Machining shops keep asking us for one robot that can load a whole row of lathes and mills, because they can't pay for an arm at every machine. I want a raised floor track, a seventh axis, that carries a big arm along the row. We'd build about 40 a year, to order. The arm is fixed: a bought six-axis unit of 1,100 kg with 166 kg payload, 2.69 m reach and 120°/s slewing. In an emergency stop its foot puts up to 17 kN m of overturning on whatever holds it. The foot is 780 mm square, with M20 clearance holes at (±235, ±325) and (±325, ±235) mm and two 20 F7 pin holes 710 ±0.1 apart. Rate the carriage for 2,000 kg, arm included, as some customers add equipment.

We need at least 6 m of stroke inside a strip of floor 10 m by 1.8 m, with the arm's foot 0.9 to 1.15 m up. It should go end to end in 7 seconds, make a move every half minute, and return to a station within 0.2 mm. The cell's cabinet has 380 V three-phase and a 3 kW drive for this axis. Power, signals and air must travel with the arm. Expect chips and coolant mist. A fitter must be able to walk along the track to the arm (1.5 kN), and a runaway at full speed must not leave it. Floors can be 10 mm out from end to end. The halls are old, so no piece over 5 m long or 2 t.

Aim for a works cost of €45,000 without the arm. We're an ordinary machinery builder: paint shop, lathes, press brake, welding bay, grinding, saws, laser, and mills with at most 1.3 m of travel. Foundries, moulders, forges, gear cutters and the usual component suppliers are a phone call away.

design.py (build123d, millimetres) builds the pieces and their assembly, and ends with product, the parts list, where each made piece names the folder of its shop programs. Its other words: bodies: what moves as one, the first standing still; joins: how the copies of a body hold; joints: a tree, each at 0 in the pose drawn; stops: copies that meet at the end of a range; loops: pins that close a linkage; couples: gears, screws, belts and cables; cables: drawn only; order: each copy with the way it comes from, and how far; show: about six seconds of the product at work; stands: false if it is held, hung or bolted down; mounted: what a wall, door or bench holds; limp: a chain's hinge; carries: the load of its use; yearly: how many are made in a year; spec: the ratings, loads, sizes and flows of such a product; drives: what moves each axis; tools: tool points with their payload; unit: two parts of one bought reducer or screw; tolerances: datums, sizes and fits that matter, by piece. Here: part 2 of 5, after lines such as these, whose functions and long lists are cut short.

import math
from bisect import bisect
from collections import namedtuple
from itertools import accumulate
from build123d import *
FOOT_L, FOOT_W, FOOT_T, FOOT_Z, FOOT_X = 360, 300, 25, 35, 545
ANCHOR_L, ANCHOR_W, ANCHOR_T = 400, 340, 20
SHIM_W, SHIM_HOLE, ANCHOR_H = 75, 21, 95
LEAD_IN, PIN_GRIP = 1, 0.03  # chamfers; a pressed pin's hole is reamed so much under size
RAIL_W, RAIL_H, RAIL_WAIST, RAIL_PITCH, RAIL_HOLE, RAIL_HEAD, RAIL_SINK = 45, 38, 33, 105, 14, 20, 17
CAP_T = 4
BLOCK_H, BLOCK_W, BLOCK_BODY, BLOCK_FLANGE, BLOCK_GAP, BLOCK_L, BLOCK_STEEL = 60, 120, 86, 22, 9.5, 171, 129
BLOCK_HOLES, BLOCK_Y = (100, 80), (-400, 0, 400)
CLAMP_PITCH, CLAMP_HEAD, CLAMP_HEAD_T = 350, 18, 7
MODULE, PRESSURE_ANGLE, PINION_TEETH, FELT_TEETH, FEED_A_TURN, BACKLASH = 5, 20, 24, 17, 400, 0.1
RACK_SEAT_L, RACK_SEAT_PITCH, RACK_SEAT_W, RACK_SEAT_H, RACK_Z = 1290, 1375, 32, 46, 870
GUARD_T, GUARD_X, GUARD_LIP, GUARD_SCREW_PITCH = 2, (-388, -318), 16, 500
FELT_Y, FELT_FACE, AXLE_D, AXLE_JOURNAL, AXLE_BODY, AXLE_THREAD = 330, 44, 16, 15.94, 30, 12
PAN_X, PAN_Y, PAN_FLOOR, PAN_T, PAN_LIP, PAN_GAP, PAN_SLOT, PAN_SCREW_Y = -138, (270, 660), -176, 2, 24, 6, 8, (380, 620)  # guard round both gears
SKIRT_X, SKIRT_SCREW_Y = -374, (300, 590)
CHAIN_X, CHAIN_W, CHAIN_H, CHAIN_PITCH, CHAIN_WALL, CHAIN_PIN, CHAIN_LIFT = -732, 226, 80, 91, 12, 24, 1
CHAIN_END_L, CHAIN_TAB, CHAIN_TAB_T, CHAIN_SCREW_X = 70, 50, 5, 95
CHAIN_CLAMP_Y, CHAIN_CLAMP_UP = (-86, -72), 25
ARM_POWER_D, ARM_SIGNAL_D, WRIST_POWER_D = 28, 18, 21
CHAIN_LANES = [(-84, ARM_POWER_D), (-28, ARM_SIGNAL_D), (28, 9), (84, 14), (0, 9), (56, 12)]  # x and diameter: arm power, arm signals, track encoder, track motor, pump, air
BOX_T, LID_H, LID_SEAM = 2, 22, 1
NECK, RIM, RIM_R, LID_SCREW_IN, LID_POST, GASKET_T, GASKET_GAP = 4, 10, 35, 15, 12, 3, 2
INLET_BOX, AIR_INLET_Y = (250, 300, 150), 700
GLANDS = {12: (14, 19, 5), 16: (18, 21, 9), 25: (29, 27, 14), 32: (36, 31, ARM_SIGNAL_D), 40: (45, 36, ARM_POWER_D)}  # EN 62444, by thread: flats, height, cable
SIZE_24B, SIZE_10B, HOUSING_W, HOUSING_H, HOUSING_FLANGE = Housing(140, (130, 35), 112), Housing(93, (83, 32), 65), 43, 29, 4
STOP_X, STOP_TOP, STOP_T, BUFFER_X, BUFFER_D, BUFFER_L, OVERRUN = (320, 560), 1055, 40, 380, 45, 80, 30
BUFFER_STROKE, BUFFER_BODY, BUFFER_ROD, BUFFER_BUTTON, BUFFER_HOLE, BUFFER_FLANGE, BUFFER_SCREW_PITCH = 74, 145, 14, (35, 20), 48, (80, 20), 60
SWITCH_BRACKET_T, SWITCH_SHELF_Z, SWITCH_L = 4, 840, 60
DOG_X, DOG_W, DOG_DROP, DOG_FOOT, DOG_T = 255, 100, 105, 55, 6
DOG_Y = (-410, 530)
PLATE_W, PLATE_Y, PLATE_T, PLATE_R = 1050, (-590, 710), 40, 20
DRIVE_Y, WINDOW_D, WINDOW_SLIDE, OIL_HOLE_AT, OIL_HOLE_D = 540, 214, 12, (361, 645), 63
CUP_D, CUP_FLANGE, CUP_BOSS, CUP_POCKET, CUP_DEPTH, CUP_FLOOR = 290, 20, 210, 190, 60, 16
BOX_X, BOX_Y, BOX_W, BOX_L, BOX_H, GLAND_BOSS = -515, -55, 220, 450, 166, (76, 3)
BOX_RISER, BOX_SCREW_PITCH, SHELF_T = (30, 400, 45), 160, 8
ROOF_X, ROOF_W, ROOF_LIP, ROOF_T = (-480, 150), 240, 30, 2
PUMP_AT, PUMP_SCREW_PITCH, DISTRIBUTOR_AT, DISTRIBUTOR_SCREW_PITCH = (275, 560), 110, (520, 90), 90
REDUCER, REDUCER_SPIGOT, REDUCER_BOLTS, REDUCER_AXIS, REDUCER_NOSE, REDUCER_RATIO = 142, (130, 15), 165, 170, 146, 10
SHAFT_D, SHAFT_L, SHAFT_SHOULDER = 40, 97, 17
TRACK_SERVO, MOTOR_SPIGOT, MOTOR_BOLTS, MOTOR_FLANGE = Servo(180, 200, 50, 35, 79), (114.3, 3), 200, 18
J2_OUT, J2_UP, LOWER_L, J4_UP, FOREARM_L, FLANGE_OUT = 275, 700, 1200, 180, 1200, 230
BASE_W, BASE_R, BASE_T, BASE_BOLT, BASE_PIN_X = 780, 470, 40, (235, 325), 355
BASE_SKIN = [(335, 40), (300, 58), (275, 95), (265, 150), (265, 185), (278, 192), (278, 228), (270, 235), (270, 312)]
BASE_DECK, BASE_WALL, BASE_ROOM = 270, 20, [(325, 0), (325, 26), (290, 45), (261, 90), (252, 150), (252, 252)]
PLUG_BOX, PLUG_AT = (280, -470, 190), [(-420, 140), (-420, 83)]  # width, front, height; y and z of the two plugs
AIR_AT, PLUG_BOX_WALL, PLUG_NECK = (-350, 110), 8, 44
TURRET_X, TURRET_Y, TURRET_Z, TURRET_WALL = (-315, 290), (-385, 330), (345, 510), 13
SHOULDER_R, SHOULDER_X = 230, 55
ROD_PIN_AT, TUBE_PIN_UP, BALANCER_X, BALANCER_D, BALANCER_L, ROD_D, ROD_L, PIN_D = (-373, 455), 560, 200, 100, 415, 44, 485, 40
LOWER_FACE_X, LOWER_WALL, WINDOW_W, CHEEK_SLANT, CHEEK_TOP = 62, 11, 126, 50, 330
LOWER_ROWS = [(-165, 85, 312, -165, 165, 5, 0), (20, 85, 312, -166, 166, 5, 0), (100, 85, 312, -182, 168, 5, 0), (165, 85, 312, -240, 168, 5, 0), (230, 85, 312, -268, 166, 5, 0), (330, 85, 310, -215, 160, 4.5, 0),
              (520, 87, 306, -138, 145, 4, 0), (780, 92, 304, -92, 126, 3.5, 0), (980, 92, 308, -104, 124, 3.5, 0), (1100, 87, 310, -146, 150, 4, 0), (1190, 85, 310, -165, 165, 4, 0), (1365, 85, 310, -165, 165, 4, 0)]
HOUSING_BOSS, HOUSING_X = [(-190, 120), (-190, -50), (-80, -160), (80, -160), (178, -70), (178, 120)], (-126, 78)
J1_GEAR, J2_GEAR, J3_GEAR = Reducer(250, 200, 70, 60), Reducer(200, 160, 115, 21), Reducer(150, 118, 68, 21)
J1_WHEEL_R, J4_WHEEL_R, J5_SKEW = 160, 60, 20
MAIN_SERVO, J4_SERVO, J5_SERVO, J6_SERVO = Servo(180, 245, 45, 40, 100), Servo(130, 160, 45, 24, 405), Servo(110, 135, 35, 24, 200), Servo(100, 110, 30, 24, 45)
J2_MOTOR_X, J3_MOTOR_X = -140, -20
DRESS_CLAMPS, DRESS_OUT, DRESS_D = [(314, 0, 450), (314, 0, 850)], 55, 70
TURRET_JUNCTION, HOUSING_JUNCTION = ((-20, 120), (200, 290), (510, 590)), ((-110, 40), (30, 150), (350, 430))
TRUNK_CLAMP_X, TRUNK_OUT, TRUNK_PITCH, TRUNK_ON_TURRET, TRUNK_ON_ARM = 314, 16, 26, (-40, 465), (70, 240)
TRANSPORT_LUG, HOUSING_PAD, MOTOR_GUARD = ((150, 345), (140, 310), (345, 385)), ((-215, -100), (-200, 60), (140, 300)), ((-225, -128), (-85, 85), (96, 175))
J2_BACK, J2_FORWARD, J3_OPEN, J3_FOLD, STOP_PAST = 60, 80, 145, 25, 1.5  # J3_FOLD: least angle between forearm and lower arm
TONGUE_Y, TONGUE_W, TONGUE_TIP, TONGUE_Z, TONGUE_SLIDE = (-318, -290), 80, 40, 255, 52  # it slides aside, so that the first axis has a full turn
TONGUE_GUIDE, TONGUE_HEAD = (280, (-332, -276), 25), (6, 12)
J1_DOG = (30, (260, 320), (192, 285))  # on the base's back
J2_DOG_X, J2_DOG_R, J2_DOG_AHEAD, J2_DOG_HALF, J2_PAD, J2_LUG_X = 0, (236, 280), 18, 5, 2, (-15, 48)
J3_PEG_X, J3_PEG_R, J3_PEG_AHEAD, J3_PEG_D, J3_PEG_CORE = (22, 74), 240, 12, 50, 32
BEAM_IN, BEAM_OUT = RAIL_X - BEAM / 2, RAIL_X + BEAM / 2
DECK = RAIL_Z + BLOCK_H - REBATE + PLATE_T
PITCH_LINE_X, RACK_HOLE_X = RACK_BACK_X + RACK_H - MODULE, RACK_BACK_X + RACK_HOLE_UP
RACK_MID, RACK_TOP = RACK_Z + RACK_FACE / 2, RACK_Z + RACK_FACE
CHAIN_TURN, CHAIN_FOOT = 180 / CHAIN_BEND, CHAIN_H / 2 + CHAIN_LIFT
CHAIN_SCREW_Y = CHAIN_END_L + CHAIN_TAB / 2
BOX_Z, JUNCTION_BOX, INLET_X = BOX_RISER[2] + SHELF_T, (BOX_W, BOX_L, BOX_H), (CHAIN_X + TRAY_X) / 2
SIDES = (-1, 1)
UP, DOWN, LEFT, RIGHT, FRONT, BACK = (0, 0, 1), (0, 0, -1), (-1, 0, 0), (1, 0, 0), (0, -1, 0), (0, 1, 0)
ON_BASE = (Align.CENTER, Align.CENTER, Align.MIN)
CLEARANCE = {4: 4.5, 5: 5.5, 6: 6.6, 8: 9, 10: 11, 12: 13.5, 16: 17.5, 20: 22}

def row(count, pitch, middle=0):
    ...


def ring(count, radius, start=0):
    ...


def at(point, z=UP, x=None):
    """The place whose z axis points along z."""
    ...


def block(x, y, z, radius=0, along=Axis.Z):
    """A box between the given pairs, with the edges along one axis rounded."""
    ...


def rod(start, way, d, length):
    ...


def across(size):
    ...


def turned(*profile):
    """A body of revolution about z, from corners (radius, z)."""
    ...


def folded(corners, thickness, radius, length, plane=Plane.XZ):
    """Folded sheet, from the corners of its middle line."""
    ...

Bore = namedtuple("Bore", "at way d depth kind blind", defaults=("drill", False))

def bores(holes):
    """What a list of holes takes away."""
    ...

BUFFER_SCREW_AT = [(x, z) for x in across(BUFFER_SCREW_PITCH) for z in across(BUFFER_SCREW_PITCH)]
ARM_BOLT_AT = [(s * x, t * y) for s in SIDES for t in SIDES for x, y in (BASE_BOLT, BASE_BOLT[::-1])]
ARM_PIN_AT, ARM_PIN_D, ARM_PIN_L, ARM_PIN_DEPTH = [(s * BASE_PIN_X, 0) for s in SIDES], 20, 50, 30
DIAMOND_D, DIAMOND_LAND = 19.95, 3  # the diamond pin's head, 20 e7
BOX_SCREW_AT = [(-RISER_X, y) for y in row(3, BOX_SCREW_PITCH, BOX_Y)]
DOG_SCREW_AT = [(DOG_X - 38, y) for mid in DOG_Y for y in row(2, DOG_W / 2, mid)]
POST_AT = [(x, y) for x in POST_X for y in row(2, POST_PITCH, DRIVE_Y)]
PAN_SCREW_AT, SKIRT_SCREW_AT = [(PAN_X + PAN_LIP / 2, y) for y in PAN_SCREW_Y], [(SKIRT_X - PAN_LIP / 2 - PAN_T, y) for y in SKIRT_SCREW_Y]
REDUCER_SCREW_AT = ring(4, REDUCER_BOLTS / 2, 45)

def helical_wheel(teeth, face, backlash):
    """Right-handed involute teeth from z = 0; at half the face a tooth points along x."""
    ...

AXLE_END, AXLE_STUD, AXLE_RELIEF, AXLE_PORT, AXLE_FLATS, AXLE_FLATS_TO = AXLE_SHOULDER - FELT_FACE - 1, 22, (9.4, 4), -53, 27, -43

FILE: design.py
def make_trip_dog():
    """The front one passes over the near limit, the rear one over the home switch and the far limit."""
    mid, foot = DOG_T / 2, DOG_T / 2 - DOG_DROP
    with BuildPart() as dog:
        add(folded([(-DOG_FOOT, -mid), (0, -mid), (0, foot), (DOG_FOOT, foot)], DOG_T, 8, DOG_W))
        add([rod((x - DOG_X, y - DOG_Y[0], 0), DOWN, CLEARANCE[8], DOG_T) for x, y in DOG_SCREW_AT[:2]], mode=Mode.SUBTRACT)
    return dog.part


BOX_FLOOR_SCREWS = [(x - BOX_X, y - BOX_Y) for x, y in BOX_SCREW_AT]
SHELF_SCREWS = [(-80, y) for y in row(2, 2 * BOX_SCREW_PITCH)]
SHELF_HOLES = [Bore((x, y, SHELF_T), DOWN, 8, SHELF_T, "tap") for x, y in SHELF_SCREWS]


def make_box_shelf():
    with BuildPart() as shelf:
        add(block(across(BOX_W - 10), across(BOX_L - 30), (0, SHELF_T), 10))
        with Locations(*[(x, y, SHELF_T) for x, y in BOX_FLOOR_SCREWS]):
            Hole(CLEARANCE[8] / 2)
        add(bores(SHELF_HOLES), mode=Mode.SUBTRACT)
    return shelf.part


OVER_RACK, PAN_MID, PAN_L = RACK_TOP + GUARD_T + PAN_GAP + 2 - DECK, sum(PAN_Y) / 2, PAN_Y[1] - PAN_Y[0]


def make_gear_guard():
    """Keeps fingers from the pinion and the felt gear; its end walls follow the rack. It slides off toward the walkway."""
    t, top, relief = PAN_T, -PLATE_T, 2 * PAN_T + 1
    wall, floor, seat, teeth, under = PAN_X - t / 2, PAN_FLOOR + t / 2, RACK_SEAT_W - BEAM_IN + PAN_GAP, PITCH_LINE_X + MODULE + PAN_GAP, RACK_Z - PAN_GAP - DECK
    near, far, inner = PAN_Y[0] + t / 2, PAN_Y[1] - t / 2, PAN_X - t - 0.3
    with BuildPart() as guard:
        add(folded([(PAN_X + PAN_LIP, top - t / 2), (wall, top - t / 2), (wall, floor), (seat, floor)], t, t, PAN_L - 2 * relief).moved(Pos(0, PAN_MID)))
        add(folded([(near, under), (near, floor), (far, floor), (far, under)], t, t, PAN_X - relief - seat, Plane.YZ).moved(Pos((PAN_X - relief + seat) / 2, 0)))
        with BuildSketch(*(Plane.XZ.offset(-y) for y in (near, far))):
            Polygon((inner, PAN_FLOOR + relief), (inner, top - 1), (SKIRT_X + 2, top - 1), (SKIRT_X + 2, OVER_RACK), (teeth, OVER_RACK), (teeth, under), (seat, under), (seat, PAN_FLOOR + relief), align=None)
        extrude(amount=t / 2, both=True)
        add([block((PAN_X - t, PAN_X + PAN_LIP), (near + t, FELT_Y + PAN_SLOT / 2), (top - relief, top)),
             block((PAN_X - t, PAN_X), row(2, PAN_SLOT, FELT_Y), (top + AXLE_PORT - PAN_SLOT, top))], mode=Mode.SUBTRACT)  # for the oil line
        add([rod((x, y, top), DOWN, CLEARANCE[6], t) for x, y in PAN_SCREW_AT], mode=Mode.SUBTRACT)
    return guard.part


def make_gear_skirt():
    """Closes the guard above the rack."""
    wall, top = SKIRT_X - PAN_T / 2, -PLATE_T - PAN_T / 2
    with BuildPart() as skirt:
        add(folded([(SKIRT_X - PAN_LIP + 1, top), (wall, top), (wall, OVER_RACK)], PAN_T, PAN_T, PAN_L).moved(Pos(0, PAN_MID)))
        add([rod((x, y, -PLATE_T), DOWN, CLEARANCE[6], PAN_T) for x, y in SKIRT_SCREW_AT], mode=Mode.SUBTRACT)
    return skirt.part


def make_drive_roof():
    side, mid = (ROOF_W - ROOF_T) / 2, ROOF_T / 2
    with BuildPart() as roof:
        add(folded([(-side, ROOF_T - ROOF_LIP), (-side, mid), (side, mid), (side, ROOF_T - ROOF_LIP)], ROOF_T, ROOF_T, ROOF_X[1] - ROOF_X[0], Plane.YZ))
        with Locations(*[(x - sum(ROOF_X) / 2, y - DRIVE_Y, ROOF_T) for x, y in POST_AT]):
            Hole(CLEARANCE[8] / 2)
    return roof.part


# ==================== Enclosures ====================

# What sits in an end wall: thread, x, the wall (-1 in front), z
Port = namedtuple("Port", "d x wall z")
POWER_IN, SIGNALS_IN, PUMP_IN, PUMP_OUT, POWER_OUT, SIGNALS_OUT = BOX_GLANDS = [Port(40, -50, 1, 92), Port(32, 66, 1, 33), Port(16, 40, 1, 110), Port(16, 80, 1, 85), Port(40, 66, -1, 98), Port(32, 66, -1, 33)]
INLET_ROWS = (40, 95)
INLET_GLANDS = [*(Port(d, x, 1, INLET_ROWS[0]) for d, x in ((40, -88), (32, -30), (16, 45), (25, 85), (16, 12))), *(Port(12, x, 1, INLET_ROWS[1]) for x in row(3, 30, 25))]  # the chain's lanes, then the switches
MOTOR_SOCKET, ENCODER_SOCKET, CONTROL_SOCKET = ROUND_SOCKETS = [Port(32, 85, -1, INLET_ROWS[0]), Port(20, 85, -1, INLET_ROWS[1]), Port(25, 25, -1, INLET_ROWS[1])]
ARM_SOCKETS = [(SIZE_24B, -42, INLET_ROWS[0]), (SIZE_10B, -65, INLET_ROWS[1])]  # power, signals
ARM_SOCKET_SCREWS = [(x + u, z + v) for size, x, z in ARM_SOCKETS for u in across(size.holes[0]) for v in across(size.holes[1])]
INLET_FLOOR_SCREWS = [(CHAIN_X - INLET_X + s * CHAIN_SCREW_X, 0) for s in SIDES]
TERMINAL_AT, TERMINAL_SCREW_PITCH, TERMINAL_H, TERMINAL_Z = [(-15, -40), (-15, 40)], 115, 28, BOX_T + 12
TERMINAL_THREADS = [Bore((x + u, y, TERMINAL_Z), DOWN, 3, 11, "tap") for x, y in TERMINAL_AT for u in across(TERMINAL_SCREW_PITCH)]
EARTH_BOSS, EARTH_BOSS_OUT, EARTH_BOSS_AT, SEAL_T = (16, 18), 4, (80, 90), 1


def in_wall(size, port, inside=False):
    """The place of a gland or socket, or of its locknut."""
    out = -BOX_T if inside else GLAND_BOSS[1] * (port == POWER_OUT)
    return at((port.x, port.wall * (size[1] / 2 + out), port.z), (0, -port.wall if inside else port.wall, 0))


def lid_threads(size):
    return [Bore((x, y, size[2] - BOX_T), DOWN, 5, 11, "tap") for x in across(size[0] - 2 * LID_SCREW_IN) for y in across(size[1] - 2 * LID_SCREW_IN)]


def earth_threads(size):
    """In the boss on the right wall, from inside and from outside, and in the lid's boss."""
    wall, rise, (y, z) = size[0] / 2, EARTH_BOSS[1], EARTH_BOSS_AT
    return [Bore(start, way, 6, 11, "tap") for start, way in (((wall - BOX_T - rise, y, z), RIGHT), ((wall + EARTH_BOSS_OUT, y, z), LEFT), ((wall - 50, -y, size[2] - BOX_T - rise), UP))]


def rim_outline(size):
    with BuildSketch() as rim:
        RectangleRounded(size[0] - 2 * NECK, size[1] - 2 * NECK, 2 * BOX_T)
        RectangleRounded(size[0] - 2 * (NECK + RIM), size[1] - 2 * (NECK + RIM), RIM_R, mode=Mode.SUBTRACT)
    return rim.sketch


def enclosure(size, ports, floor_screws):
    """Welded all round; its neck ends in a rim for the gasket, and four blind posts stop the lid."""
    (width, length, height), earths = size, earth_threads(size)[:2]
    shoulder, rim = height - LID_H - LID_SEAM, height - BOX_T - GASKET_GAP
    inset = lambda by, z, radius: block(across(width - 2 * by), across(length - 2 * by), z, radius)
    with BuildPart() as box:
        add([inset(0, (0, shoulder), 2 * BOX_T), inset(NECK, (shoulder, rim), 2 * BOX_T)])
        add([inset(BOX_T, (BOX_T, shoulder - BOX_T), BOX_T), inset(NECK + BOX_T, (BOX_T, rim), BOX_T)], mode=Mode.SUBTRACT)
        extrude(Plane.XY.offset(rim) * rim_outline(size), amount=-BOX_T)
        add([rod(h.at, h.way, LID_POST, h.depth + BOX_T) for h in lid_threads(size)] + [rod(h.at, h.way, *EARTH_BOSS) for h in earths])
        add(bores(lid_threads(size) + earths), mode=Mode.SUBTRACT)
        add([rod((p.x, p.wall * length / 2, p.z), (0, -p.wall, 0), p.d + 0.3, BOX_T) for p in ports] + [rod((x, y, 0), UP, CLEARANCE[8], BOX_T) for x, y in floor_screws], mode=Mode.SUBTRACT)
    return box.part


def make_lid(size):
    (width, length, height), earth = size, earth_threads(size)[2]
    with BuildPart() as lid:
        add(block(across(width), across(length), (height - LID_H, height), 2 * BOX_T))
        fillet(lid.edges().group_by(Axis.Z)[-1], BOX_T)
        add(block(across(width - 2 * BOX_T), across(length - 2 * BOX_T), (height - LID_H, height - BOX_T), BOX_T), mode=Mode.SUBTRACT)
        add(rod(earth.at, earth.way, *EARTH_BOSS))
        add(bores([earth]) + [rod(h.at, UP, CLEARANCE[5], BOX_T) for h in lid_threads(size)], mode=Mode.SUBTRACT)
    return lid.part


def make_gasket(size):
    """Foamed into the lid, and drawn free: the rim squeezes it by a third."""
    under_lid = size[2] - BOX_T
    with BuildPart() as gasket:
        extrude(Plane.XY.offset(under_lid) * rim_outline(size), amount=-GASKET_T)
        add([rod(h.at, h.way, LID_POST, GASKET_T) for h in lid_threads(size)], mode=Mode.SUBTRACT)
    return gasket.part


def make_junction_box():
    with BuildPart() as box:
        add(enclosure(JUNCTION_BOX, BOX_GLANDS, BOX_FLOOR_SCREWS + SHELF_SCREWS))
        add(make_washer(POWER_OUT.d + 0.3, *GLAND_BOSS).moved(at((POWER_OUT.x, -BOX_L / 2, POWER_OUT.z), FRONT)))
        add([block(row(2, TERMINAL_SCREW_PITCH + 20, x), row(2, 12, y), (BOX_T, TERMINAL_Z)) for x, y in TERMINAL_AT])  # bars for the terminal strips
        add(bores(TERMINAL_THREADS), mode=Mode.SUBTRACT)
    return box.part


def make_inlet_box():
    """Closes round the backs of the sockets for the cabinet's cables."""
    front = -INLET_BOX[1] / 2
    with BuildPart() as box:
        add(enclosure(INLET_BOX, INLET_GLANDS + ROUND_SOCKETS, INLET_FLOOR_SCREWS))
        add([block(row(2, size.cutout, x), (front, front + BOX_T), row(2, HOUSING_W - 8, z)) for size, x, z in ARM_SOCKETS], mode=Mode.SUBTRACT)
        add([rod((x, front, z), BACK, CLEARANCE[4], BOX_T) for x, z in ARM_SOCKET_SCREWS], mode=Mode.SUBTRACT)
    return box.part


# ==================== Standard parts ====================

SOCKET_HEAD = {3: (5.5, 2.5), 4: (7, 3), 5: (8.5, 4), 6: (10, 5), 8: (13, 6), 10: (16, 8), 12: (18, 10), 16: (24, 14), 20: (30, 17)}  # ISO 4762: head, key
BUTTON_HEAD = {5: (9.5, 2.75, 3), 6: (10.5, 3.3, 4), 8: (14, 4.4, 5)}  # ISO 7380: head, height, key
HEX_HEAD = {10: (16, 6.4), 20: (30, 12.5), 24: (36, 15)}  # ISO 4017: flats, height
NUT = {4: (7, 3.2), 8: (13, 6.8), 10: (16, 8.4), 20: (30, 18), 24: (36, 21.5)}  # ISO 4032: flats, height
THIN_NUT = {12: (15, 2.8), 16: (19, 2.8), 18: (24, 4), 20: (24, 3), 25: (30, 3.5), 32: (36, 4), 40: (46, 5)}  # for glands, sockets and switches


def hexagon(flats, z0, z1):
    with BuildPart() as part:
        with BuildSketch(Plane.XY.offset(z0)):
            RegularPolygon(flats / 2, 6, major_radius=False)
        extrude(amount=z1 - z0)
    return part.part


def make_cap_head(d):
    across_head, key = SOCKET_HEAD[d]
    with BuildPart() as head:
        Cylinder(across_head / 2, d, align=ON_BASE)
        add(hexagon(key, 0.45 * d, d), mode=Mode.SUBTRACT)
    return head.part


def make_socket_screw(d, length):
    with BuildPart() as screw:
        add(make_cap_head(d))
        add(rod((0, 0, 0), DOWN, d, length))
    return screw.part


def make_button_screw(d, length):
    head, height, key = BUTTON_HEAD[d]
    with BuildPart() as screw:
        add(turned((0, -length), (d / 2, -length), (d / 2, 0), (head / 2, 0), (head / 2, 0.2 * height), (0.62 * key, height), (0, height)))
        add(hexagon(key, 0.4 * height, height), mode=Mode.SUBTRACT)
    return screw.part


def make_hex_bolt(d, length):
    with BuildPart() as bolt:
        add(hexagon(HEX_HEAD[d][0], 0, HEX_HEAD[d][1]))
        add(rod((0, 0, 0), DOWN, d, length))
    return bolt.part


def make_nut(d, sizes=NUT):
    with BuildPart() as nut:
        add(hexagon(sizes[d][0], 0, sizes[d][1]))
        Hole(d / 2)
    return nut.part


def make_washer(bore, d, t):
    return turned((bore / 2, 0), (d / 2, 0), (d / 2, t), (bore / 2, t))


def make_dowel(d, length):
    c = d / 10
    return turned((0, 0), (d / 2 - c, 0), (d / 2, c), (d / 2, length - c), (d / 2 - c, length), (0, length))


def make_diamond_pin():
    """Pressed in with its lands across the line to the round pin, so that the head gives along that line."""
    r, land = ARM_PIN_D / 2, DIAMOND_LAND
    corner = math.sqrt(DIAMOND_D ** 2 - land ** 2) / 2
    with BuildSketch() as head:
        Circle(DIAMOND_D / 2)
        Rectangle(land, ARM_PIN_D, mode=Mode.INTERSECT)
        Polygon((land / 2, -corner), (r - 2, 0), (land / 2, corner), (-land / 2, corner), (2 - r, 0), (-land / 2, -corner), align=None)
    with BuildPart() as pin:
        add(make_dowel(ARM_PIN_D, ARM_PIN_L))
        with BuildSketch(Plane.XY.offset(ARM_PIN_DEPTH)):
            Circle(r + 1)
            add(head.sketch, mode=Mode.SUBTRACT)
        extrude(amount=ARM_PIN_L, mode=Mode.SUBTRACT)
    return pin.part


def make_shim_pack():
    """Picked to fill the gap under a levelled foot, so that the anchor clamps solid steel. Its leaves are drawn as one"""
    with BuildPart() as pack:
        add(block(across(SHIM_W), across(SHIM_W), (0, FOOT_Z - ANCHOR_T), 15))
        Hole(SHIM_HOLE / 2)
    return pack.part


def make_anchor():
    """Chemical anchor M20; what lies in the concrete is left off"""
    return make_stud(20, ANCHOR_H)


def rail_bar(length, play):
    w, n, h = RAIL_W / 2 + play, RAIL_WAIST / 2 + play, RAIL_H
    with BuildPart() as part:
        with BuildSketch(Plane.XZ):
            half = [(w - LEAD_IN, 0), (w, LEAD_IN), (w, 0.45 * h), (n, 0.58 * h), (n, 0.68 * h), (w, 0.8 * h), (w, 0.95 * h + play), (w - 0.05 * h, h + play)]
            Polygon(*half, *[(-x, z) for x, z in half[::-1]], align=None)
        extrude(amount=length / 2, both=True)
    return part.part


def make_rail(length):
    with BuildPart() as rail:
        add(rail_bar(length, 0))
        with Locations(*[(0, y, RAIL_H) for y in row(length // RAIL_PITCH, RAIL_PITCH)]):
            CounterBoreHole(RAIL_HOLE / 2, RAIL_HEAD / 2, RAIL_SINK, RAIL_H)
    return rail.part


BLOCK_THREADS = [Bore((x, y, BLOCK_H), DOWN, 12, BLOCK_FLANGE, "tap") for x in across(BLOCK_HOLES[0]) for y in across(BLOCK_HOLES[1])]
BLOCK_OIL_Z = 49


def make_guide_block():
    with BuildPart() as slider:
        add(block(across(BLOCK_W), across(BLOCK_STEEL), (BLOCK_H - BLOCK_FLANGE, BLOCK_H)))
        add(block(across(BLOCK_BODY), across(BLOCK_STEEL), (BLOCK_GAP, BLOCK_H)))
        add(block(across(BLOCK_BODY - 3), across(BLOCK_L), (BLOCK_GAP, BLOCK_H - 2)))  # end caps with wipers
        add(rod((0, BLOCK_L / 2, BLOCK_OIL_Z), BACK, 10, 12))  # oil fitting
        add(rail_bar(BLOCK_L, 0.15), mode=Mode.SUBTRACT)
        add(bores(BLOCK_THREADS), mode=Mode.SUBTRACT)
    return slider.part


def make_rail_cap():
    return turned((0, 0), (RAIL_HEAD / 2, 0), (RAIL_HEAD / 2, CAP_T), (0, CAP_T))


def make_rail_clamp():
    """Its eccentric head presses the rail against the shoulder; drawn concentric"""
    with BuildPart() as clamp:
        add(turned((0, -14), (4, -14), (4, 0), (CLAMP_HEAD / 2, 0), (CLAMP_HEAD / 2, CLAMP_HEAD_T), (0, CLAMP_HEAD_T)))
        add(hexagon(5, 3, CLAMP_HEAD_T), mode=Mode.SUBTRACT)
    return clamp.part


BUFFER_NOSE = BUFFER_L - BUFFER_BUTTON[1] - BUFFER_STROKE


def make_buffer():
    """Hydraulic; its rod, which only an overrun pushes in, is drawn in one with the body"""
    r, stem, button, back, neck = BUFFER_D / 2, BUFFER_ROD / 2, BUFFER_BUTTON[0] / 2, BUFFER_NOSE - BUFFER_BODY, BUFFER_NOSE + BUFFER_STROKE
    width, t = BUFFER_FLANGE
    with BuildPart() as buffer:
        add(turned((0, back), (r, back), (r, BUFFER_NOSE), (stem, BUFFER_NOSE), (stem, neck), (button, neck), (button, BUFFER_L - 2), (button - 2, BUFFER_L), (0, BUFFER_L)))
        add(block(across(width), across(width), (-STOP_T - t, -STOP_T), 6))
        add([rod((x, y, -STOP_T), DOWN, CLEARANCE[8], t) for x, y in BUFFER_SCREW_AT], mode=Mode.SUBTRACT)
    return buffer.part


def make_switch():
    """Inductive switch M18 x 1; its face on z = 0."""
    return turned((0, 0), (9, 0), (9, -SWITCH_L), (6, -SWITCH_L), (6, -SWITCH_L - 15), (0, -SWITCH_L - 15))


SOCKET_BACK = 20


def make_arm_socket(size):
    """Bulkhead housing with its locking pegs and a keyed insert."""
    body, insert = size.cutout + 8, HOUSING_W - 9
    with BuildPart() as socket:
        add(block(across(size.length), across(HOUSING_W), (0, HOUSING_FLANGE), 4))
        add(block(across(body), across(HOUSING_W), (0, HOUSING_H), 5))
        add([rod((x, -HOUSING_W / 2 - 4, HOUSING_H / 2), BACK, 7, HOUSING_W + 8) for x in across(body / 2)])
        add(block(across(size.cutout - 1), across(insert), (-SOCKET_BACK, 0)))
        add(block(across(size.cutout), across(insert), (HOUSING_H - 8, HOUSING_H), 2), mode=Mode.SUBTRACT)
        add([rod((x, y, 0), UP, CLEARANCE[4], HOUSING_FLANGE) for x in across(size.holes[0]) for y in across(size.holes[1])], mode=Mode.SUBTRACT)
        add(block((8, 12), (insert / 2 - 4, insert / 2), (0, HOUSING_H)))
    return socket.part


def make_socket(d):
    """Round panel socket with a keyed insert."""
    r = d / 2
    with BuildPart() as socket:
        add(turned((0, -SOCKET_BACK), (r, -SOCKET_BACK), (r, 0), (r + 4, 0), (r + 4, 4), (r - 1, 4), (r - 1, 22), (r - 3, 22), (r - 3, 8), (0, 8)))
        add(block(across(2), (r - 5, r - 2), (8, 20)))
    return socket.part


def make_air_socket():
    """Push-in bulkhead for 12 mm hose."""
    with BuildPart() as socket:
        add([rod((0, 0, 0), DOWN, 16, SOCKET_BACK), hexagon(22, 0, 6), rod((0, 0, 0), UP, 20, 24)])
        Hole(4.5)
    return socket.part


OIL_FITTING_L = 16


def make_oil_fitting():
    with BuildPart() as fitting:
        add([rod((0, 0, 0), DOWN, 5, 5), hexagon(8, 0, 4), rod((0, 0, 0), UP, 7.8, OIL_FITTING_L)])
        Hole(1.25)
    return fitting.part


def make_grommet():
    r = OIL_HOLE_D / 2
    return turned((r - 4, -PLATE_T), (r, -PLATE_T), (r, 0), (r + 4, 0), (r + 4, 3), (r - 4, 3))


def make_stud(d, length):
    return turned((0, -length), (d / 2, -length), (d / 2, 0), (0, 0))


GLAND_THREAD = 12


def make_gland(d):
    flats, height, cable = GLANDS[d]
    with BuildPart() as gland:
        add(turned((0, -GLAND_THREAD), (d / 2, -GLAND_THREAD), (d / 2, 0), (0.48 * flats, 0), (0.48 * flats, 0.8 * height), (cable / 2 + 2, height), (0, height)))
        add([hexagon(flats, 0, 0.2 * height), hexagon(flats, 0.35 * height, 0.7 * height)])
        Hole(cable / 2 + 0.2)
    return gland.part


def make_terminal_strip():
    """Two tiers of twelve poles."""
    with BuildPart() as strip:
        add(block(across(137), across(10), (0, 6)))
        with GridLocations(11.5, 1, 12, 1):
            Box(5.5, 21, TERMINAL_H, align=ON_BASE)
        add([rod((x, 0, 0), UP, 3.6, 6) for x in row(2, TERMINAL_SCREW_PITCH)], mode=Mode.SUBTRACT)
    return strip.part


LUG_T, LUG_L = 1, 22


def make_earth_lug():
    """Crimped ring terminal; its barrel lies along y."""
    with BuildPart() as lug:
        add([rod((0, 0, 0), UP, 12, LUG_T), block(across(6), (0, LUG_L - 8), (0, LUG_T)), rod((0, LUG_L, 3.5), FRONT, 6.6, 10)])
        add(rod((0, 0, 0), UP, 6.4, LUG_T), mode=Mode.SUBTRACT)
    return lug.part


def make_felt_gear():
    with BuildPart() as gear:
        add(helical_wheel(FELT_TEETH, FELT_FACE, 6 * BACKLASH))
        Hole(AXLE_D / 2)
    return gear.part


def make_pump():
    with BuildPart() as pump:
        add(block(across(100), across(PUMP_SCREW_PITCH + 24), (0, 8), 8))
        add(block(across(100), across(84), (8, 95), 12))
        add(turned((0, 95), (40, 95), (40, 215), (42, 215), (42, 228), (14, 232), (14, 242), (0, 242)))
        add([rod((0, y, 0), UP, CLEARANCE[8], 8) for y in row(2, PUMP_SCREW_PITCH)], mode=Mode.SUBTRACT)
    return pump.part


OIL_PORTS = row(7, 11)


def make_distributor():
    """Seven metering outlets, facing back."""
    with BuildPart() as distributor:
        add(block(across(DISTRIBUTOR_SCREW_PITCH + 16), across(40), (0, 20)))
        add([rod((x, -8, 20), UP, 8, 12) for x in OIL_PORTS] + [rod((0, 10, 20), UP, 10, 12)])
        add([rod((x, 0, 0), UP, CLEARANCE[6], 20) for x in row(2, DISTRIBUTOR_SCREW_PITCH)], mode=Mode.SUBTRACT)
    return distributor.part


def chain_piece(length, pivots, outer):
    """Side plates and closed lids along y; inner plates carry the pins, outer ones the eyes."""
    w, plate, cheek = CHAIN_W / 2, CHAIN_WALL / 2, CHAIN_H - 6
    with BuildPart() as link:
        add(block(across(CHAIN_W), (length[0] + 22, length[1] - 22), across(CHAIN_H)))
        add([rod((-w, y, 0), RIGHT, cheek + 2, CHAIN_W) for y in pivots], mode=Mode.SUBTRACT)
        add(block(across(CHAIN_W - 2 * CHAIN_WALL - 1), (length[0] + 11, length[1] - 11), across(CHAIN_H - 5)))
        for s in SIDES:
            with BuildSketch(Plane.YZ.offset(s * (w if outer else w - plate))):
                with Locations((sum(length) / 2, 0)):
                    Rectangle(length[1] - length[0], cheek - 10)
                with Locations(*[(y, 0) for y in pivots]):
                    Circle(cheek / 2)
            extrude(amount=-s * (plate - 0.2 * outer))
        add([rod((-w, y, 0), RIGHT, CHAIN_PIN + 0.2 * outer, CHAIN_W) for y in pivots], mode=Mode.SUBTRACT if outer else Mode.ADD)
        add(block(across(CHAIN_W - 2 * CHAIN_WALL), across(4 * CHAIN_PITCH), across(CHAIN_H - 2 * CHAIN_WALL)), mode=Mode.SUBTRACT)
    return link.part


def make_chain_inner_link():
    return chain_piece((0, CHAIN_PITCH), (0, CHAIN_PITCH), False)


def make_chain_outer_link():
    return chain_piece((0, CHAIN_PITCH), (0, CHAIN_PITCH), True)


def make_chain_end():
    """End bracket with its strain relief; the clamp's halves and rubber liners are drawn as one"""
    with BuildPart() as end:
        add(chain_piece((-CHAIN_END_L, 0), (0,), True))
        add(block(across(CHAIN_W), (-CHAIN_END_L - CHAIN_TAB, -CHAIN_H / 2), (-CHAIN_FOOT, CHAIN_TAB_T - CHAIN_FOOT)))
        add(block(across(CHAIN_W), CHAIN_CLAMP_Y, (-CHAIN_FOOT, CHAIN_CLAMP_UP)))
        add([rod((x, CHAIN_CLAMP_Y[0], 0), BACK, d + 0.5, CHAIN_CLAMP_Y[1] - CHAIN_CLAMP_Y[0]) for x, d in CHAIN_LANES], mode=Mode.SUBTRACT)
        add([rod((s * CHAIN_SCREW_X, -CHAIN_SCREW_Y, -CHAIN_FOOT), UP, CLEARANCE[8], CHAIN_TAB_T) for s in SIDES], mode=Mode.SUBTRACT)
    return end.part


# ==================== Servo motors and the track's reducer ====================

def servo_case(m, holes=0):
    """Stator, brake and encoder; the flange on z = 0, the shaft toward -z, the plugs toward +y."""
    f, flange = m.frame, m.frame / 10
    with BuildPart() as case:
        add(block(across(f), across(f), (0, flange), 0.06 * f))
        with BuildSketch(Plane.XY.offset(flange)):
            Rectangle(f - 4, f - 4)
            Rectangle(0.97 * f, 0.97 * f, rotation=45, mode=Mode.INTERSECT)
        extrude(amount=0.72 * m.length - flange)
        add(turned((0, 0.72 * m.length), (0.47 * f, 0.72 * m.length), (0.47 * f, m.length), (0.3 * f, m.length), (0.28 * f, m.length + m.encoder), (0, m.length + m.encoder)))
        add([rod((0, 0, 0.86 * m.length), BACK, 0.22 * f, 0.47 * f + 25), rod((0, 0, m.length + m.encoder / 2), BACK, 0.12 * f, 0.3 * f + 20)])
        add(servo_rotor(m, 0.05, 0.5), mode=Mode.SUBTRACT)
        if holes:
            add(make_washer(m.shaft + 10, *MOTOR_SPIGOT).moved(Pos(0, 0, -MOTOR_SPIGOT[1])))
            add([rod((x, y, 0), UP, CLEARANCE[12], flange) for x, y in ring(holes, MOTOR_BOLTS / 2, 45)], mode=Mode.SUBTRACT)
    return case.part


def servo_rotor(m, play=0, gap=0):
    """Shaft with its magnets, brake disc and encoder stub."""
    r, core, disc, n = m.shaft / 2 + play, 0.27 * m.frame + gap, 0.33 * m.frame + gap, m.length
    return turned((0, -m.reach), (r, -m.reach), (r, 0.15 * n - play), (core, 0.15 * n - play), (core, 0.65 * n + play), (r, 0.65 * n + play), (r, 0.82 * n - gap),
                  (disc, 0.82 * n - gap), (disc, 0.86 * n + gap), (r, 0.86 * n + gap), (r, n + gap), (5 + gap, n + gap), (5 + gap, n + m.encoder / 2 + gap), (0, n + m.encoder / 2 + gap))


def make_track_motor():
    return servo_case(TRACK_SERVO, 4)


def make_track_rotor():
    with BuildPart() as rotor:
        add(servo_rotor(TRACK_SERVO))
        add(block(across(10), (0, -TRACK_SERVO.shaft / 2 - 3), (4 - TRACK_SERVO.reach, -34)))  # key 10 x 8, DIN 6885
    return rotor.part


REDUCER_TOP = REDUCER_AXIS + REDUCER / 2
REDUCER_THREADS = [*(Bore((x, y, 0), UP, 10, 20, "tap") for x, y in REDUCER_SCREW_AT),
                   *(Bore((REDUCER_NOSE, y, REDUCER_AXIS + z), LEFT, 12, 25, "tap") for y, z in ring(4, MOTOR_BOLTS / 2, 45))]


def reducer_shaft(play):
    """Output shaft, planet carrier, sun and bevel wheel as one body."""
    r, carrier = 25 + play, 52 + play
    return turned((0, -SHAFT_L), (SHAFT_D / 2, -SHAFT_L), (SHAFT_D / 2, -SHAFT_SHOULDER), (r, -SHAFT_SHOULDER), (r, 45 - play), (carrier, 45 - play), (carrier, 95 + play),
                  (15 + play, 95 + play), (15 + play, REDUCER_AXIS - 40), (42 + play, REDUCER_AXIS - 40), (30 + play, REDUCER_AXIS - 21), (0, REDUCER_AXIS - 21))


def reducer_hub(play):
    """Keyed hub and bevel pinion, along z from the reducer's output axis."""
    return turned((0, 12), (20 + play, 12), (20 + play, 30), (14 + play, 42), (14 + play, 58 - play), (35 + play, 58 - play), (35 + play, REDUCER_NOSE - 30 + play), (0, REDUCER_NOSE - 30 + play))


def make_reducer_case():
    f = TRACK_SERVO.frame
    with BuildPart() as case:
        add(block(across(REDUCER), across(REDUCER), (0, 30)))
        add(rod((0, 0, 0), UP, CUP_POCKET - 6, 30), mode=Mode.INTERSECT)
        add([rod((0, 0, 0), DOWN, *REDUCER_SPIGOT), rod((0, 0, 0), UP, REDUCER - 6, REDUCER_AXIS), rod((0, 0, REDUCER_AXIS), RIGHT, 120, REDUCER_NOSE)])
        add(block(across(REDUCER), across(REDUCER), (REDUCER_AXIS - REDUCER / 2, REDUCER_TOP), 10))
        add(block((REDUCER_NOSE - 25, REDUCER_NOSE), across(f), row(2, f, REDUCER_AXIS), 10, Axis.X))
        add(reducer_shaft(0.05), mode=Mode.SUBTRACT)
        add(rod((0, 0, REDUCER_AXIS - 42), UP, 92, 72), mode=Mode.SUBTRACT)
        add(reducer_hub(0.05).moved(at((0, 0, REDUCER_AXIS), RIGHT)), mode=Mode.SUBTRACT)
        add([rod((REDUCER_NOSE, 0, REDUCER_AXIS), LEFT, MOTOR_SPIGOT[0] + 0.04, 6), rod((REDUCER_NOSE, 0, REDUCER_AXIS), LEFT, 50, 32)], mode=Mode.SUBTRACT)
        add(bores(REDUCER_THREADS), mode=Mode.SUBTRACT)
    return case.part


def make_reducer_output():
    return reducer_shaft(0)


def make_reducer_input():
    with BuildPart() as hub:
        add(reducer_hub(0))
        add(rod((0, 0, REDUCER_NOSE), DOWN, TRACK_SERVO.shaft, TRACK_SERVO.reach + 2), mode=Mode.SUBTRACT)
        add(block((0, TRACK_SERVO.shaft / 2 + 3.3), across(10), (REDUCER_NOSE - TRACK_SERVO.reach, REDUCER_NOSE)), mode=Mode.SUBTRACT)
    return hub.part

# ==================== Arm: one bought unit, link by link ====================

def link_section(x, y0, y1, z0, z1, n, mid):
    """The outline across x; n is 2 for an ellipse and 6 for nearly a rectangle."""
    y, half, edges = (y0 + y1) / 2, (y1 - y0) / 2, []
    turns = [k * math.pi / 400 for k in range(401)]
    for high in (z1 - mid, z0 - mid):
        fine = [Vector(x, y + half * math.copysign(abs(math.cos(t)) ** (2 / n), math.cos(t)), mid + high * (abs(math.sin(t)) ** (2 / n) if 0 < k < 400 else 0)) for k, t in enumerate(turns)]
        run = [0, *accumulate((b - a).length for a, b in zip(fine, fine[1:]))]
        spots = [(bisect(run, run[-1] * k / 12) - 1, run[-1] * k / 12) for k in range(1, 12)]
        points = [fine[0], *(fine[i] + (fine[i + 1] - fine[i]) * ((s - run[i]) / (run[i + 1] - run[i])) for i, s in spots), fine[-1]]
        ways = [Vector(0, 0, way * high).normalized() * (run[-1] / 12) for way in (1, -1)]
        edges.append(Edge.make_spline(points, ways, parameters=list(range(13)), scale=False))
    return Wire(edges)


def barrel_end(r, depth):
    """Rows that close a link round its joint's axis."""
    return [(r[0] + depth * (1 - math.sqrt(1 - f * f)), r[1], r[2], r[6] + (r[3] - r[6]) * f, r[6] + (r[4] - r[6]) * f, *r[5:]) for f in (0.12, 0.2, 0.3, 0.4, 0.5, 0.6, 0.7, 0.8, 0.87, 0.93, 0.97, 0.99, 1)]


def even_rows(rows, count):
    """Rows at even steps, on curves through the given ones."""
    steps = [math.hypot(b[0] - a[0], max(abs(v - u) for u, v in zip(a[1:5], b[1:5]))) for a, b in zip(rows, rows[1:])]
    rates = [[(v - u) / h for u, v in zip(a, b)] for a, b, h in zip(rows, rows[1:], steps)]
    slopes = [rates[0], *([2 * p * q / (p + q) if p * q > 0 else 0 for p, q in zip(a, b)] for a, b in zip(rates, rates[1:])), rates[-1]]
    out = []
    for i in range(count):
        s, k = i * sum(steps) / (count - 1), 0
        while k < len(steps) - 1 and s > steps[k]:
            s, k = s - steps[k], k + 1
        t, h = s / steps[k], steps[k]
        out.append([(1 + 2 * t) * (1 - t) ** 2 * a + t * (1 - t) ** 2 * h * p + t * t * (3 - 2 * t) * b + t * t * (t - 1) * h * q for a, b, p, q in zip(rows[k], rows[k + 1], slopes[k], slopes[k + 1])])
    return out


def link_body(rows, plane, wall=0, barrel=0, count=14):
    """A smooth solid through the rows; with a wall, the room inside it."""
    rows = [(r[0], r[1] + wall, r[2] - wall, r[3] + wall, r[4] - wall, r[5], r[6] if len(r) > 6 else (r[3] + r[4]) / 2) for r in rows]
    first, last = (rows[0][0] + wall, *rows[0][1:]), (rows[-1][0] - wall, *rows[-1][1:])
    rows = [*barrel_end(first, barrel - wall), *rows[1:-1], *barrel_end(last, wall - barrel)[::-1]] if barrel else [first, *rows[1:-1], last]
    return Solid.make_loft([plane * link_section(*r) for r in even_rows(rows, count)])


ALONG_LOWER = Plane(origin=(0, 0, 0), x_dir=UP, z_dir=BACK)
ALONG_FOREARM = Plane(origin=(0, 0, 0), x_dir=FRONT, z_dir=UP)
PLAY = 0.1


def polar(radius, angle):
    return ring(1, radius, angle)[0]


def prism(x, *corners):
    """A prism between two x, from its corners (y, z)."""
    with BuildPart() as part:
        with BuildSketch(Plane.YZ.offset(x[0])):
            Polygon(*corners, align=None)
        extrude(amount=x[1] - x[0], dir=RIGHT)
    return part.part


def stop_lug(x, root, tip, face, s):
    """A wedge about the x axis: its radial face stands at the given angle, and its back slopes away on side s."""
    return prism(x, polar(root, face), polar(tip, face), polar(tip - 4, face + 8 * s), polar(root, face + 26 * s))


def gear_case(g, flange=0):
    """Pin ring of a cycloidal reducer, with the race of its main bearings."""
    r, w = g.hub + PLAY, g.width
    lip = [(g.case, 0.6 * w), (flange, 0.6 * w), (flange, w)] if flange else [(g.case, w)]
    return turned((r, 0), (g.case, 0), *lip, (r, w), (r, 0.7 * w + PLAY), (r + 10, 0.7 * w + PLAY), (r + 10, 0.3 * w - PLAY), (r, 0.3 * w - PLAY))


def gear_hub(g, start, end, wheel=None):
    """Its carrier, from start to end along z; wheel: radius and far end of the input wheel, which sits on a neck."""
    r, w = g.hub, g.width
    with BuildPart() as hub:
        add(turned((g.bore, start), (r, start), (r, 0.3 * w), (r + 10, 0.3 * w), (r + 10, 0.7 * w), (r, 0.7 * w), (r, end), (g.bore, end)))
        if wheel:
            radius, tip = wheel
            root, rim, neck = (end, tip - 45, g.bore + 12) if tip > end else (start, tip + 45, g.bore + 12)
            add(turned((g.bore, root), (neck, root), (neck, rim), (radius, rim), (radius, tip), (g.bore, tip)))
    return hub.part


J1_SCREW_AT, J1_SCREW_Z, SCREW_POCKET = ring(16, BASE_SKIN[-1][0], 360 / 32), 282, 24
COVER_SCREW_AT = [(x, z) for x in across(PLUG_BOX[0] - 18) for z in (BASE_T + 11, PLUG_BOX[2] - 9)]


def make_arm_base():
    width, front, height = PLUG_BOX
    inner = BASE_SKIN[-1][0] - BASE_WALL
    with BuildPart() as base:
        with BuildSketch() as foot:
            Rectangle(BASE_W, BASE_W)
            Circle(BASE_R, mode=Mode.INTERSECT)
            fillet(foot.vertices(), 120)
        extrude(amount=BASE_T)
        fillet(base.edges().group_by(Axis.Z)[-1], 10)
        add(turned((0, BASE_T), *BASE_SKIN, (inner + 4, BASE_SKIN[-1][1]), (inner + 4, BASE_DECK), (0, BASE_DECK)))
        with BuildPart(mode=Mode.PRIVATE) as rib:
            with BuildSketch(Plane.XZ):
                Polygon((inner, BASE_T), (BASE_R - 25, BASE_T), (BASE_R - 25, BASE_T + 12), (inner, 195), align=None)
            extrude(amount=14, both=True)
        with PolarLocations(0, 4, 45):
            add(rib.part)
        add(block(across(width), (front, -200), (0, height), 6, Axis.Y))
        add(block(across(J1_DOG[0]), *J1_DOG[1:]))
        add([rod((x, y, J1_SCREW_Z), UP, SCREW_POCKET, 40) for x, y in J1_SCREW_AT], mode=Mode.SUBTRACT)
        add(turned((0, 0), *BASE_ROOM, (J1_GEAR.bore, BASE_ROOM[-1][1]), (J1_GEAR.bore, BASE_DECK), (0, BASE_DECK)), mode=Mode.SUBTRACT)
        add(block(across(width - 2 * PLUG_BOX_WALL), (front, -190), (BASE_T + PLUG_BOX_WALL, height - PLUG_BOX_WALL)), mode=Mode.SUBTRACT)
        add([rod((x, y, 0), UP, CLEARANCE[20], BASE_T) for x, y in ARM_BOLT_AT], mode=Mode.SUBTRACT)
        with Locations(*[at((x, y, 0), DOWN) for x, y in ARM_PIN_AT]):  # 20 F7, with a lead-in
            CounterSinkHole((ARM_PIN_D + 0.03) / 2, ARM_PIN_D / 2 + LEAD_IN, ARM_PIN_L - ARM_PIN_DEPTH + 5, 60)
        add([rod((-width / 2, y, z), RIGHT, PLUG_NECK, PLUG_BOX_WALL) for y, z in PLUG_AT] + [rod((-width / 2, *AIR_AT), RIGHT, 12, PLUG_BOX_WALL)], mode=Mode.SUBTRACT)
    return base.part


def make_base_cover():
    width, front, height = PLUG_BOX
    return block(across(width), (front - 4, front), (BASE_T + 2, height), 6, Axis.Y)


def make_base_plug():
    return turned((0, -15), (PLUG_NECK / 2, -15), (PLUG_NECK / 2, 0), (27, 0), (27, 30), (24, 34), (24, 75), (18, 95), (0, 95))


def make_air_fitting():
    with BuildPart() as fitting:
        add(hexagon(30, 0, 14))
        add(rod((0, 0, 0), UP, 22, 45))
        Hole(6)
    return fitting.part


def make_base_cap():
    """Over a spare port."""
    with BuildPart() as cap:
        add([hexagon(30, 0, 14), rod((0, 0, 0), UP, 22, 45)])
    return cap.part


def make_j1_hub():
    return gear_hub(J1_GEAR, -5, J1_GEAR.width - 5, (J1_WHEEL_R, 165))


def make_j1_case():
    return gear_case(J1_GEAR, BASE_SKIN[-1][0] + 4)


J1_MOTOR_AT = ring(1, J1_WHEEL_R + MAIN_SERVO.shaft / 2 + 1, 135)[0]
TURRET_SLOT, TURRET_COVER = (-40, 425, 110, 60), ((-345, -135), (365, 497))


def make_turret():
    (x0, x1), (y0, y1), (z0, z1), wall = TURRET_X, TURRET_Y, TURRET_Z, TURRET_WALL
    axis, pin = (0, -J2_OUT, J2_UP), (0, *ROD_PIN_AT)
    shift = lambda p, x: (x, p[1], p[2])
    with BuildPart() as shoulder:  # the drum round the second axis, with its slanted cowl over the motor
        with BuildSketch(Plane.YZ.offset(x0 + 2)):
            with BuildLine():
                drum = CenterArc((-J2_OUT, J2_UP), SHOULDER_R, 15, 205)
                Polyline(drum @ 1, (y0 + 3, z1 - 25), (y0 + 3, z1 - 40), (20, z1 - 40), drum @ 0)
            make_face()
        extrude(amount=SHOULDER_X - x0 - 2)
        with BuildSketch(Plane.XZ) as front:
            Polygon((SHOULDER_X, z0), (SHOULDER_X, J2_UP + SHOULDER_R + 8), (-105, J2_UP + SHOULDER_R + 8), (x0 + 4, z1 + 20), (x0 + 4, z0), align=None)
            fillet(front.vertices().group_by(Axis.Y)[-1].sort_by(Axis.X)[0], 90)
        extrude(amount=600, both=True, mode=Mode.INTERSECT)
    with BuildPart() as turret:
        with BuildSketch(Plane.XY.offset(z0)) as plan:
            Polygon((x0, y0), (x1, y0), (x1, y1), (x0, y1), align=None)
            fillet(plan.vertices().group_by(Axis.Y)[-1], 170)
            fillet(plan.vertices().group_by(Axis.Y)[0], 35)
        extrude(amount=z1 - z0)
        fillet(turret.edges().group_by(Axis.Z)[0], 28)
        fillet(turret.edges().group_by(Axis.Z)[-1], 12)
        add(shoulder.part)
        for s, lean in ((-1, -J2_BACK), (1, J2_FORWARD)):  # lugs for the lower arm's dog, each with a hole for a transport lock
            face = 90 + lean + J2_DOG_AHEAD + s * (J2_DOG_HALF + J2_PAD + STOP_PAST)
            add(stop_lug(J2_LUG_X, SHOULDER_R - 10, J2_DOG_R[1] - 8, face, s).moved(Pos(axis)))
            add(rod((J2_LUG_X[0], *polar(SHOULDER_R + 16, face + 8 * s)), RIGHT, 16, 25).moved(Pos(axis)), mode=Mode.SUBTRACT)
        add(prism((x0 + 30, -125), (y0 + 8, z0 + 24), (y0 - 14, z0 + 42), (y0 - 14, z1 - 42), (y0 + 8, z1 - 12)))  # ledge
        add(block(across(100), (y0 - 4, y0 + 60), (z0, z0 + 36), 3, None))  # boss over the first axis' stop
        add([block([s * x for x in TRANSPORT_LUG[0]], *TRANSPORT_LUG[1:], 12) for s in SIDES])
        add(turned((0, 0), (24, 0), (50, 30), (62, 75), (0, 75)).moved(at(shift(pin, BALANCER_X - 160), RIGHT)))  # blends the clevis into the front
        add(block((x1 - 5, TRUNK_CLAMP_X), row(2, 40, TRUNK_ON_TURRET[0]), row(2, 64, TRUNK_ON_TURRET[1]), 6, Axis.X))
        add(rod(shift(pin, BALANCER_X - 85), RIGHT, 124, 180))  # ears of the balancer's clevis
        add(block(row(2, 96, BALANCER_X), (y0 - 70, y0 + 120), (z0 + 38, z1 + 20)), mode=Mode.SUBTRACT)
        add(rod(shift(pin, BALANCER_X - 85), RIGHT, PIN_D, 180), mode=Mode.SUBTRACT)
        add(rod(shift(axis, SHOULDER_X), RIGHT, 2 * SHOULDER_R - 10, 52), mode=Mode.SUBTRACT)
        add(rod(shift(axis, J2_MOTOR_X), LEFT, 2 * SHOULDER_R - 85, 200), mode=Mode.SUBTRACT)
        add(rod(shift(axis, SHOULDER_X), LEFT, 2 * J2_GEAR.case, J2_GEAR.width), mode=Mode.SUBTRACT)
        add(rod(shift(axis, J2_MOTOR_X + wall + 5), RIGHT, 2 * J2_GEAR.hub + 20, 80), mode=Mode.SUBTRACT)
        add(rod(shift(axis, J2_MOTOR_X), RIGHT, 70, 40), mode=Mode.SUBTRACT)
        add(block((x0 + wall + 5, x1 - wall - 5), (-235, y1 - wall - 5), (z0 + wall, z1 - wall), 150), mode=Mode.SUBTRACT)
        add(block((x0 + wall + 5, 100), (y0 + wall + 5, -100), (z0 + wall, z1 - wall - 15), 20), mode=Mode.SUBTRACT)
        add(block((-245, SHOULDER_X - wall), (-92, -26), (z1 - 60, z1 + 95), 15), mode=Mode.SUBTRACT)  # cored out behind the drum
        add([rod((0, 0, z0), UP, 2 * J1_WHEEL_R + 20, wall), rod((5, 66, z1), DOWN, 104, wall), rod((*J1_MOTOR_AT, z1), DOWN, 70, wall)], mode=Mode.SUBTRACT)
        with BuildSketch(Plane.XZ.offset(-y0)):
            with Locations(TURRET_SLOT[:2]):
                SlotOverall(*TURRET_SLOT[2:])
        extrude(amount=-wall - 6, mode=Mode.SUBTRACT)
    return turret.part


def make_turret_plug():
    with BuildPart() as plug:
        with BuildSketch(Plane.XZ.offset(-TURRET_Y[0] - 6)):
            with Locations(TURRET_SLOT[:2]):
                SlotOverall(*TURRET_SLOT[2:])
        extrude(amount=-12)
    return plug.part


def make_turret_cover():
    """Over the encoders' batteries."""
    x = TURRET_X[0]
    with BuildPart() as cover:
        add(block((x - 18, x), *TURRET_COVER, 30, Axis.X))
        chamfer(cover.faces().sort_by(Axis.X)[0].edges(), 6)
        add(rod((x - 18, sum(TURRET_COVER[0]) / 2, sum(TURRET_COVER[1]) / 2), LEFT, 40, 12))
    return cover.part


def make_turret_junction():
    """Where the harness parts for the first two motors."""
    return block(*TURRET_JUNCTION, 8)


def make_j1_stop():
    """The tongue that the base's dog meets; its head slides in the guide."""
    (lip, head), top = TONGUE_HEAD, TURRET_Z[0] - 2
    under = TURRET_Z[0] - TONGUE_GUIDE[2]
    with BuildPart() as stop:
        with BuildSketch(Plane.XZ.offset(-TONGUE_Y[1])):
            half = [(TONGUE_TIP / 2, TONGUE_Z), (TONGUE_TIP / 2, J1_DOG[2][1] + 2), (TONGUE_W / 2, under), (TONGUE_W / 2, top - head)]
            Polygon(*half, *[(-x, z) for x, z in half[::-1]], align=None)
        extrude(amount=TONGUE_Y[1] - TONGUE_Y[0])
        add(block(across(TONGUE_W), (TONGUE_Y[0] - lip, TONGUE_Y[1] + lip), (top - head, top - PLAY)))
    return stop.part


def make_j1_stop_guide():
    (width, y, height), (lip, head), top = TONGUE_GUIDE, TONGUE_HEAD, TURRET_Z[0] - 2
    slot, front, back = across(TONGUE_W + 2 * TONGUE_SLIDE), TONGUE_Y[0] - PLAY, TONGUE_Y[1] + PLAY
    with BuildPart() as guide:
        add(block(across(width), y, (TURRET_Z[0] - height, TURRET_Z[0]), 20))
        add([block(slot, (front - lip, back + lip), (top - head - PLAY, top)), block(slot, (front, back), (TONGUE_Z, top))], mode=Mode.SUBTRACT)
    return guide.part


def make_main_motor():
    """A ribbed stator between square end shields."""
    f, length = MAIN_SERVO.frame, MAIN_SERVO.length
    with BuildPart() as motor:
        add(block(across(f), across(f), (0.72 * length, length), 16))
        add(rod((0, 0, 0), UP, 0.9 * f, length), mode=Mode.SUBTRACT)
        add(servo_case(MAIN_SERVO))
        with PolarLocations(0, 4):
            add([block((f / 2 - 3, f / 2 + 3), row(2, 10, y), (f / 10, length - 12)) for y in row(4, 20)])
        with Locations(*[(x, y, f / 10) for x, y in ring(4, MOTOR_BOLTS / 2, 45)]):
            add(make_cap_head(12))
        with Locations(*[(x, y, length) for x, y in ring(4, MOTOR_BOLTS / 2, 45)]):
            add(make_cap_head(8))
    return motor.part


def make_main_rotor():
    return servo_rotor(MAIN_SERVO)


def make_j2_case():
    return gear_case(J2_GEAR)


def make_j2_hub():
    return gear_hub(J2_GEAR, 3, J2_GEAR.width + LOWER_FACE_X - SHOULDER_X)


J3_FACE_X = HOUSING_X[1] + 4
CABLE_COVER = ((120, 270), (105, 235), (540, 900))


J3_PEG_AT = Vector(0, *polar(J3_PEG_R, 270 - J3_PEG_AHEAD)) + Vector(0, 0, LOWER_L)


def j2_dog(x, start, end):
    """A sector on the lower arm's left side, between two angles from the dog's middle."""
    (inner, outer), mid = J2_DOG_R, 90 + J2_DOG_AHEAD
    return prism(x, polar(inner, mid + start), polar(outer, mid + start), polar(outer, mid + end), polar(inner, mid + end))


def make_j2_buffer():
    return j2_dog((J2_DOG_X, J2_LUG_X[1]), *across(J2_PAD))


def make_lower_arm():
    """Along z from the second axis; the balancer swings in the window between its cheeks."""
    with BuildPart() as arm:
        add(link_body(LOWER_ROWS, ALONG_LOWER, barrel=165, count=40))
        add(turned((0, 0), (SHOULDER_R - 14, 0), (SHOULDER_R - 10, 4), (SHOULDER_R - 10, 30), (175, 42), (0, 42)).moved(at((LOWER_FACE_X, 0, 0), RIGHT)))
        add(rod((J3_FACE_X, 0, LOWER_L), RIGHT, 2 * J3_GEAR.hub + 30, 30))
        add(link_body([(r[0], r[1] + 12, *r[2:]) for r in LOWER_ROWS], ALONG_LOWER, LOWER_WALL, 165, 40), mode=Mode.SUBTRACT)
        add(block(row(2, WINDOW_W, BALANCER_X), (-400, 40), (-300, 205), 45, Axis.Y), mode=Mode.SUBTRACT)
        add(block(row(2, WINDOW_W, BALANCER_X), (0, 300), (-300, 10), 45, Axis.Y), mode=Mode.SUBTRACT)
        add([rod((x, 0, TUBE_PIN_UP), RIGHT, 80, 66) for x in (BALANCER_X - 101, BALANCER_X + 35)])
        add(rod((BALANCER_X - 101, 0, TUBE_PIN_UP), RIGHT, PIN_D, 202), mode=Mode.SUBTRACT)
        add(block((BALANCER_X, 340), (-450, 0), (-400, CHEEK_TOP), 45, Axis.X).moved(Rot(CHEEK_SLANT, 0, 0)), mode=Mode.SUBTRACT)  # the outer cheek ends at the axis
        add(rod((300, 0, LOWER_L), RIGHT, 200, 18))  # boss over the reducer's screws
        add([block((x - 20, x), row(2, 80, y), row(2, 40, z), 6, Axis.X) for x, y, z in DRESS_CLAMPS])
        add(block((TRUNK_CLAMP_X - 12, TRUNK_CLAMP_X), row(2, 70, TRUNK_ON_ARM[0]), row(2, 40, TRUNK_ON_ARM[1]), 6, Axis.X))
        add(j2_dog((J2_DOG_X, 100), -J2_DOG_HALF, J2_DOG_HALF))
        core, (tip, collar) = J3_PEG_CORE / 2, J3_PEG_X
        add(turned((0, tip), (core, tip), (core, collar), (J3_PEG_D / 2 - 4, collar), (J3_PEG_D / 2 + 8, 110), (0, 110)).moved(at(J3_PEG_AT, RIGHT)))  # peg for the third axis' stop
    return arm.part


def make_cable_cover():
    """Channel on the lower arm's back, for the motor cables."""
    x, y, z = CABLE_COVER
    with BuildPart() as cover:
        add(block(x, y, z, 25))
        add(block((x[0] + 4, x[1] - 4), (y[0] - 10, y[1] - 4), z, 21), mode=Mode.SUBTRACT)
        add(link_body(LOWER_ROWS, ALONG_LOWER, barrel=165, count=40), mode=Mode.SUBTRACT)
    return cover.part


def make_dress_clamp():
    """Holds the dress cable off the lower arm's side."""
    with BuildPart() as clamp:
        add(block((0, DRESS_OUT), across(60), across(24)))
        add(rod((DRESS_OUT, 0, -12), UP, DRESS_D + 18, 24))
        add(rod((DRESS_OUT, 0, -12), UP, DRESS_D + 2, 24), mode=Mode.SUBTRACT)
    return clamp.part


TRUNKS = (WRIST_POWER_D, ARM_SIGNAL_D)


def make_trunk_clamp():
    """Holds both trunks on either side of the second axis."""
    with BuildPart() as clamp:
        add(block((0, 2 * TRUNK_OUT), across(TRUNK_PITCH + 32), across(24), 4))
        add([rod((TRUNK_OUT, y, -12), UP, d + 0.5, 24) for y, d in zip(across(TRUNK_PITCH), TRUNKS)], mode=Mode.SUBTRACT)
    return clamp.part
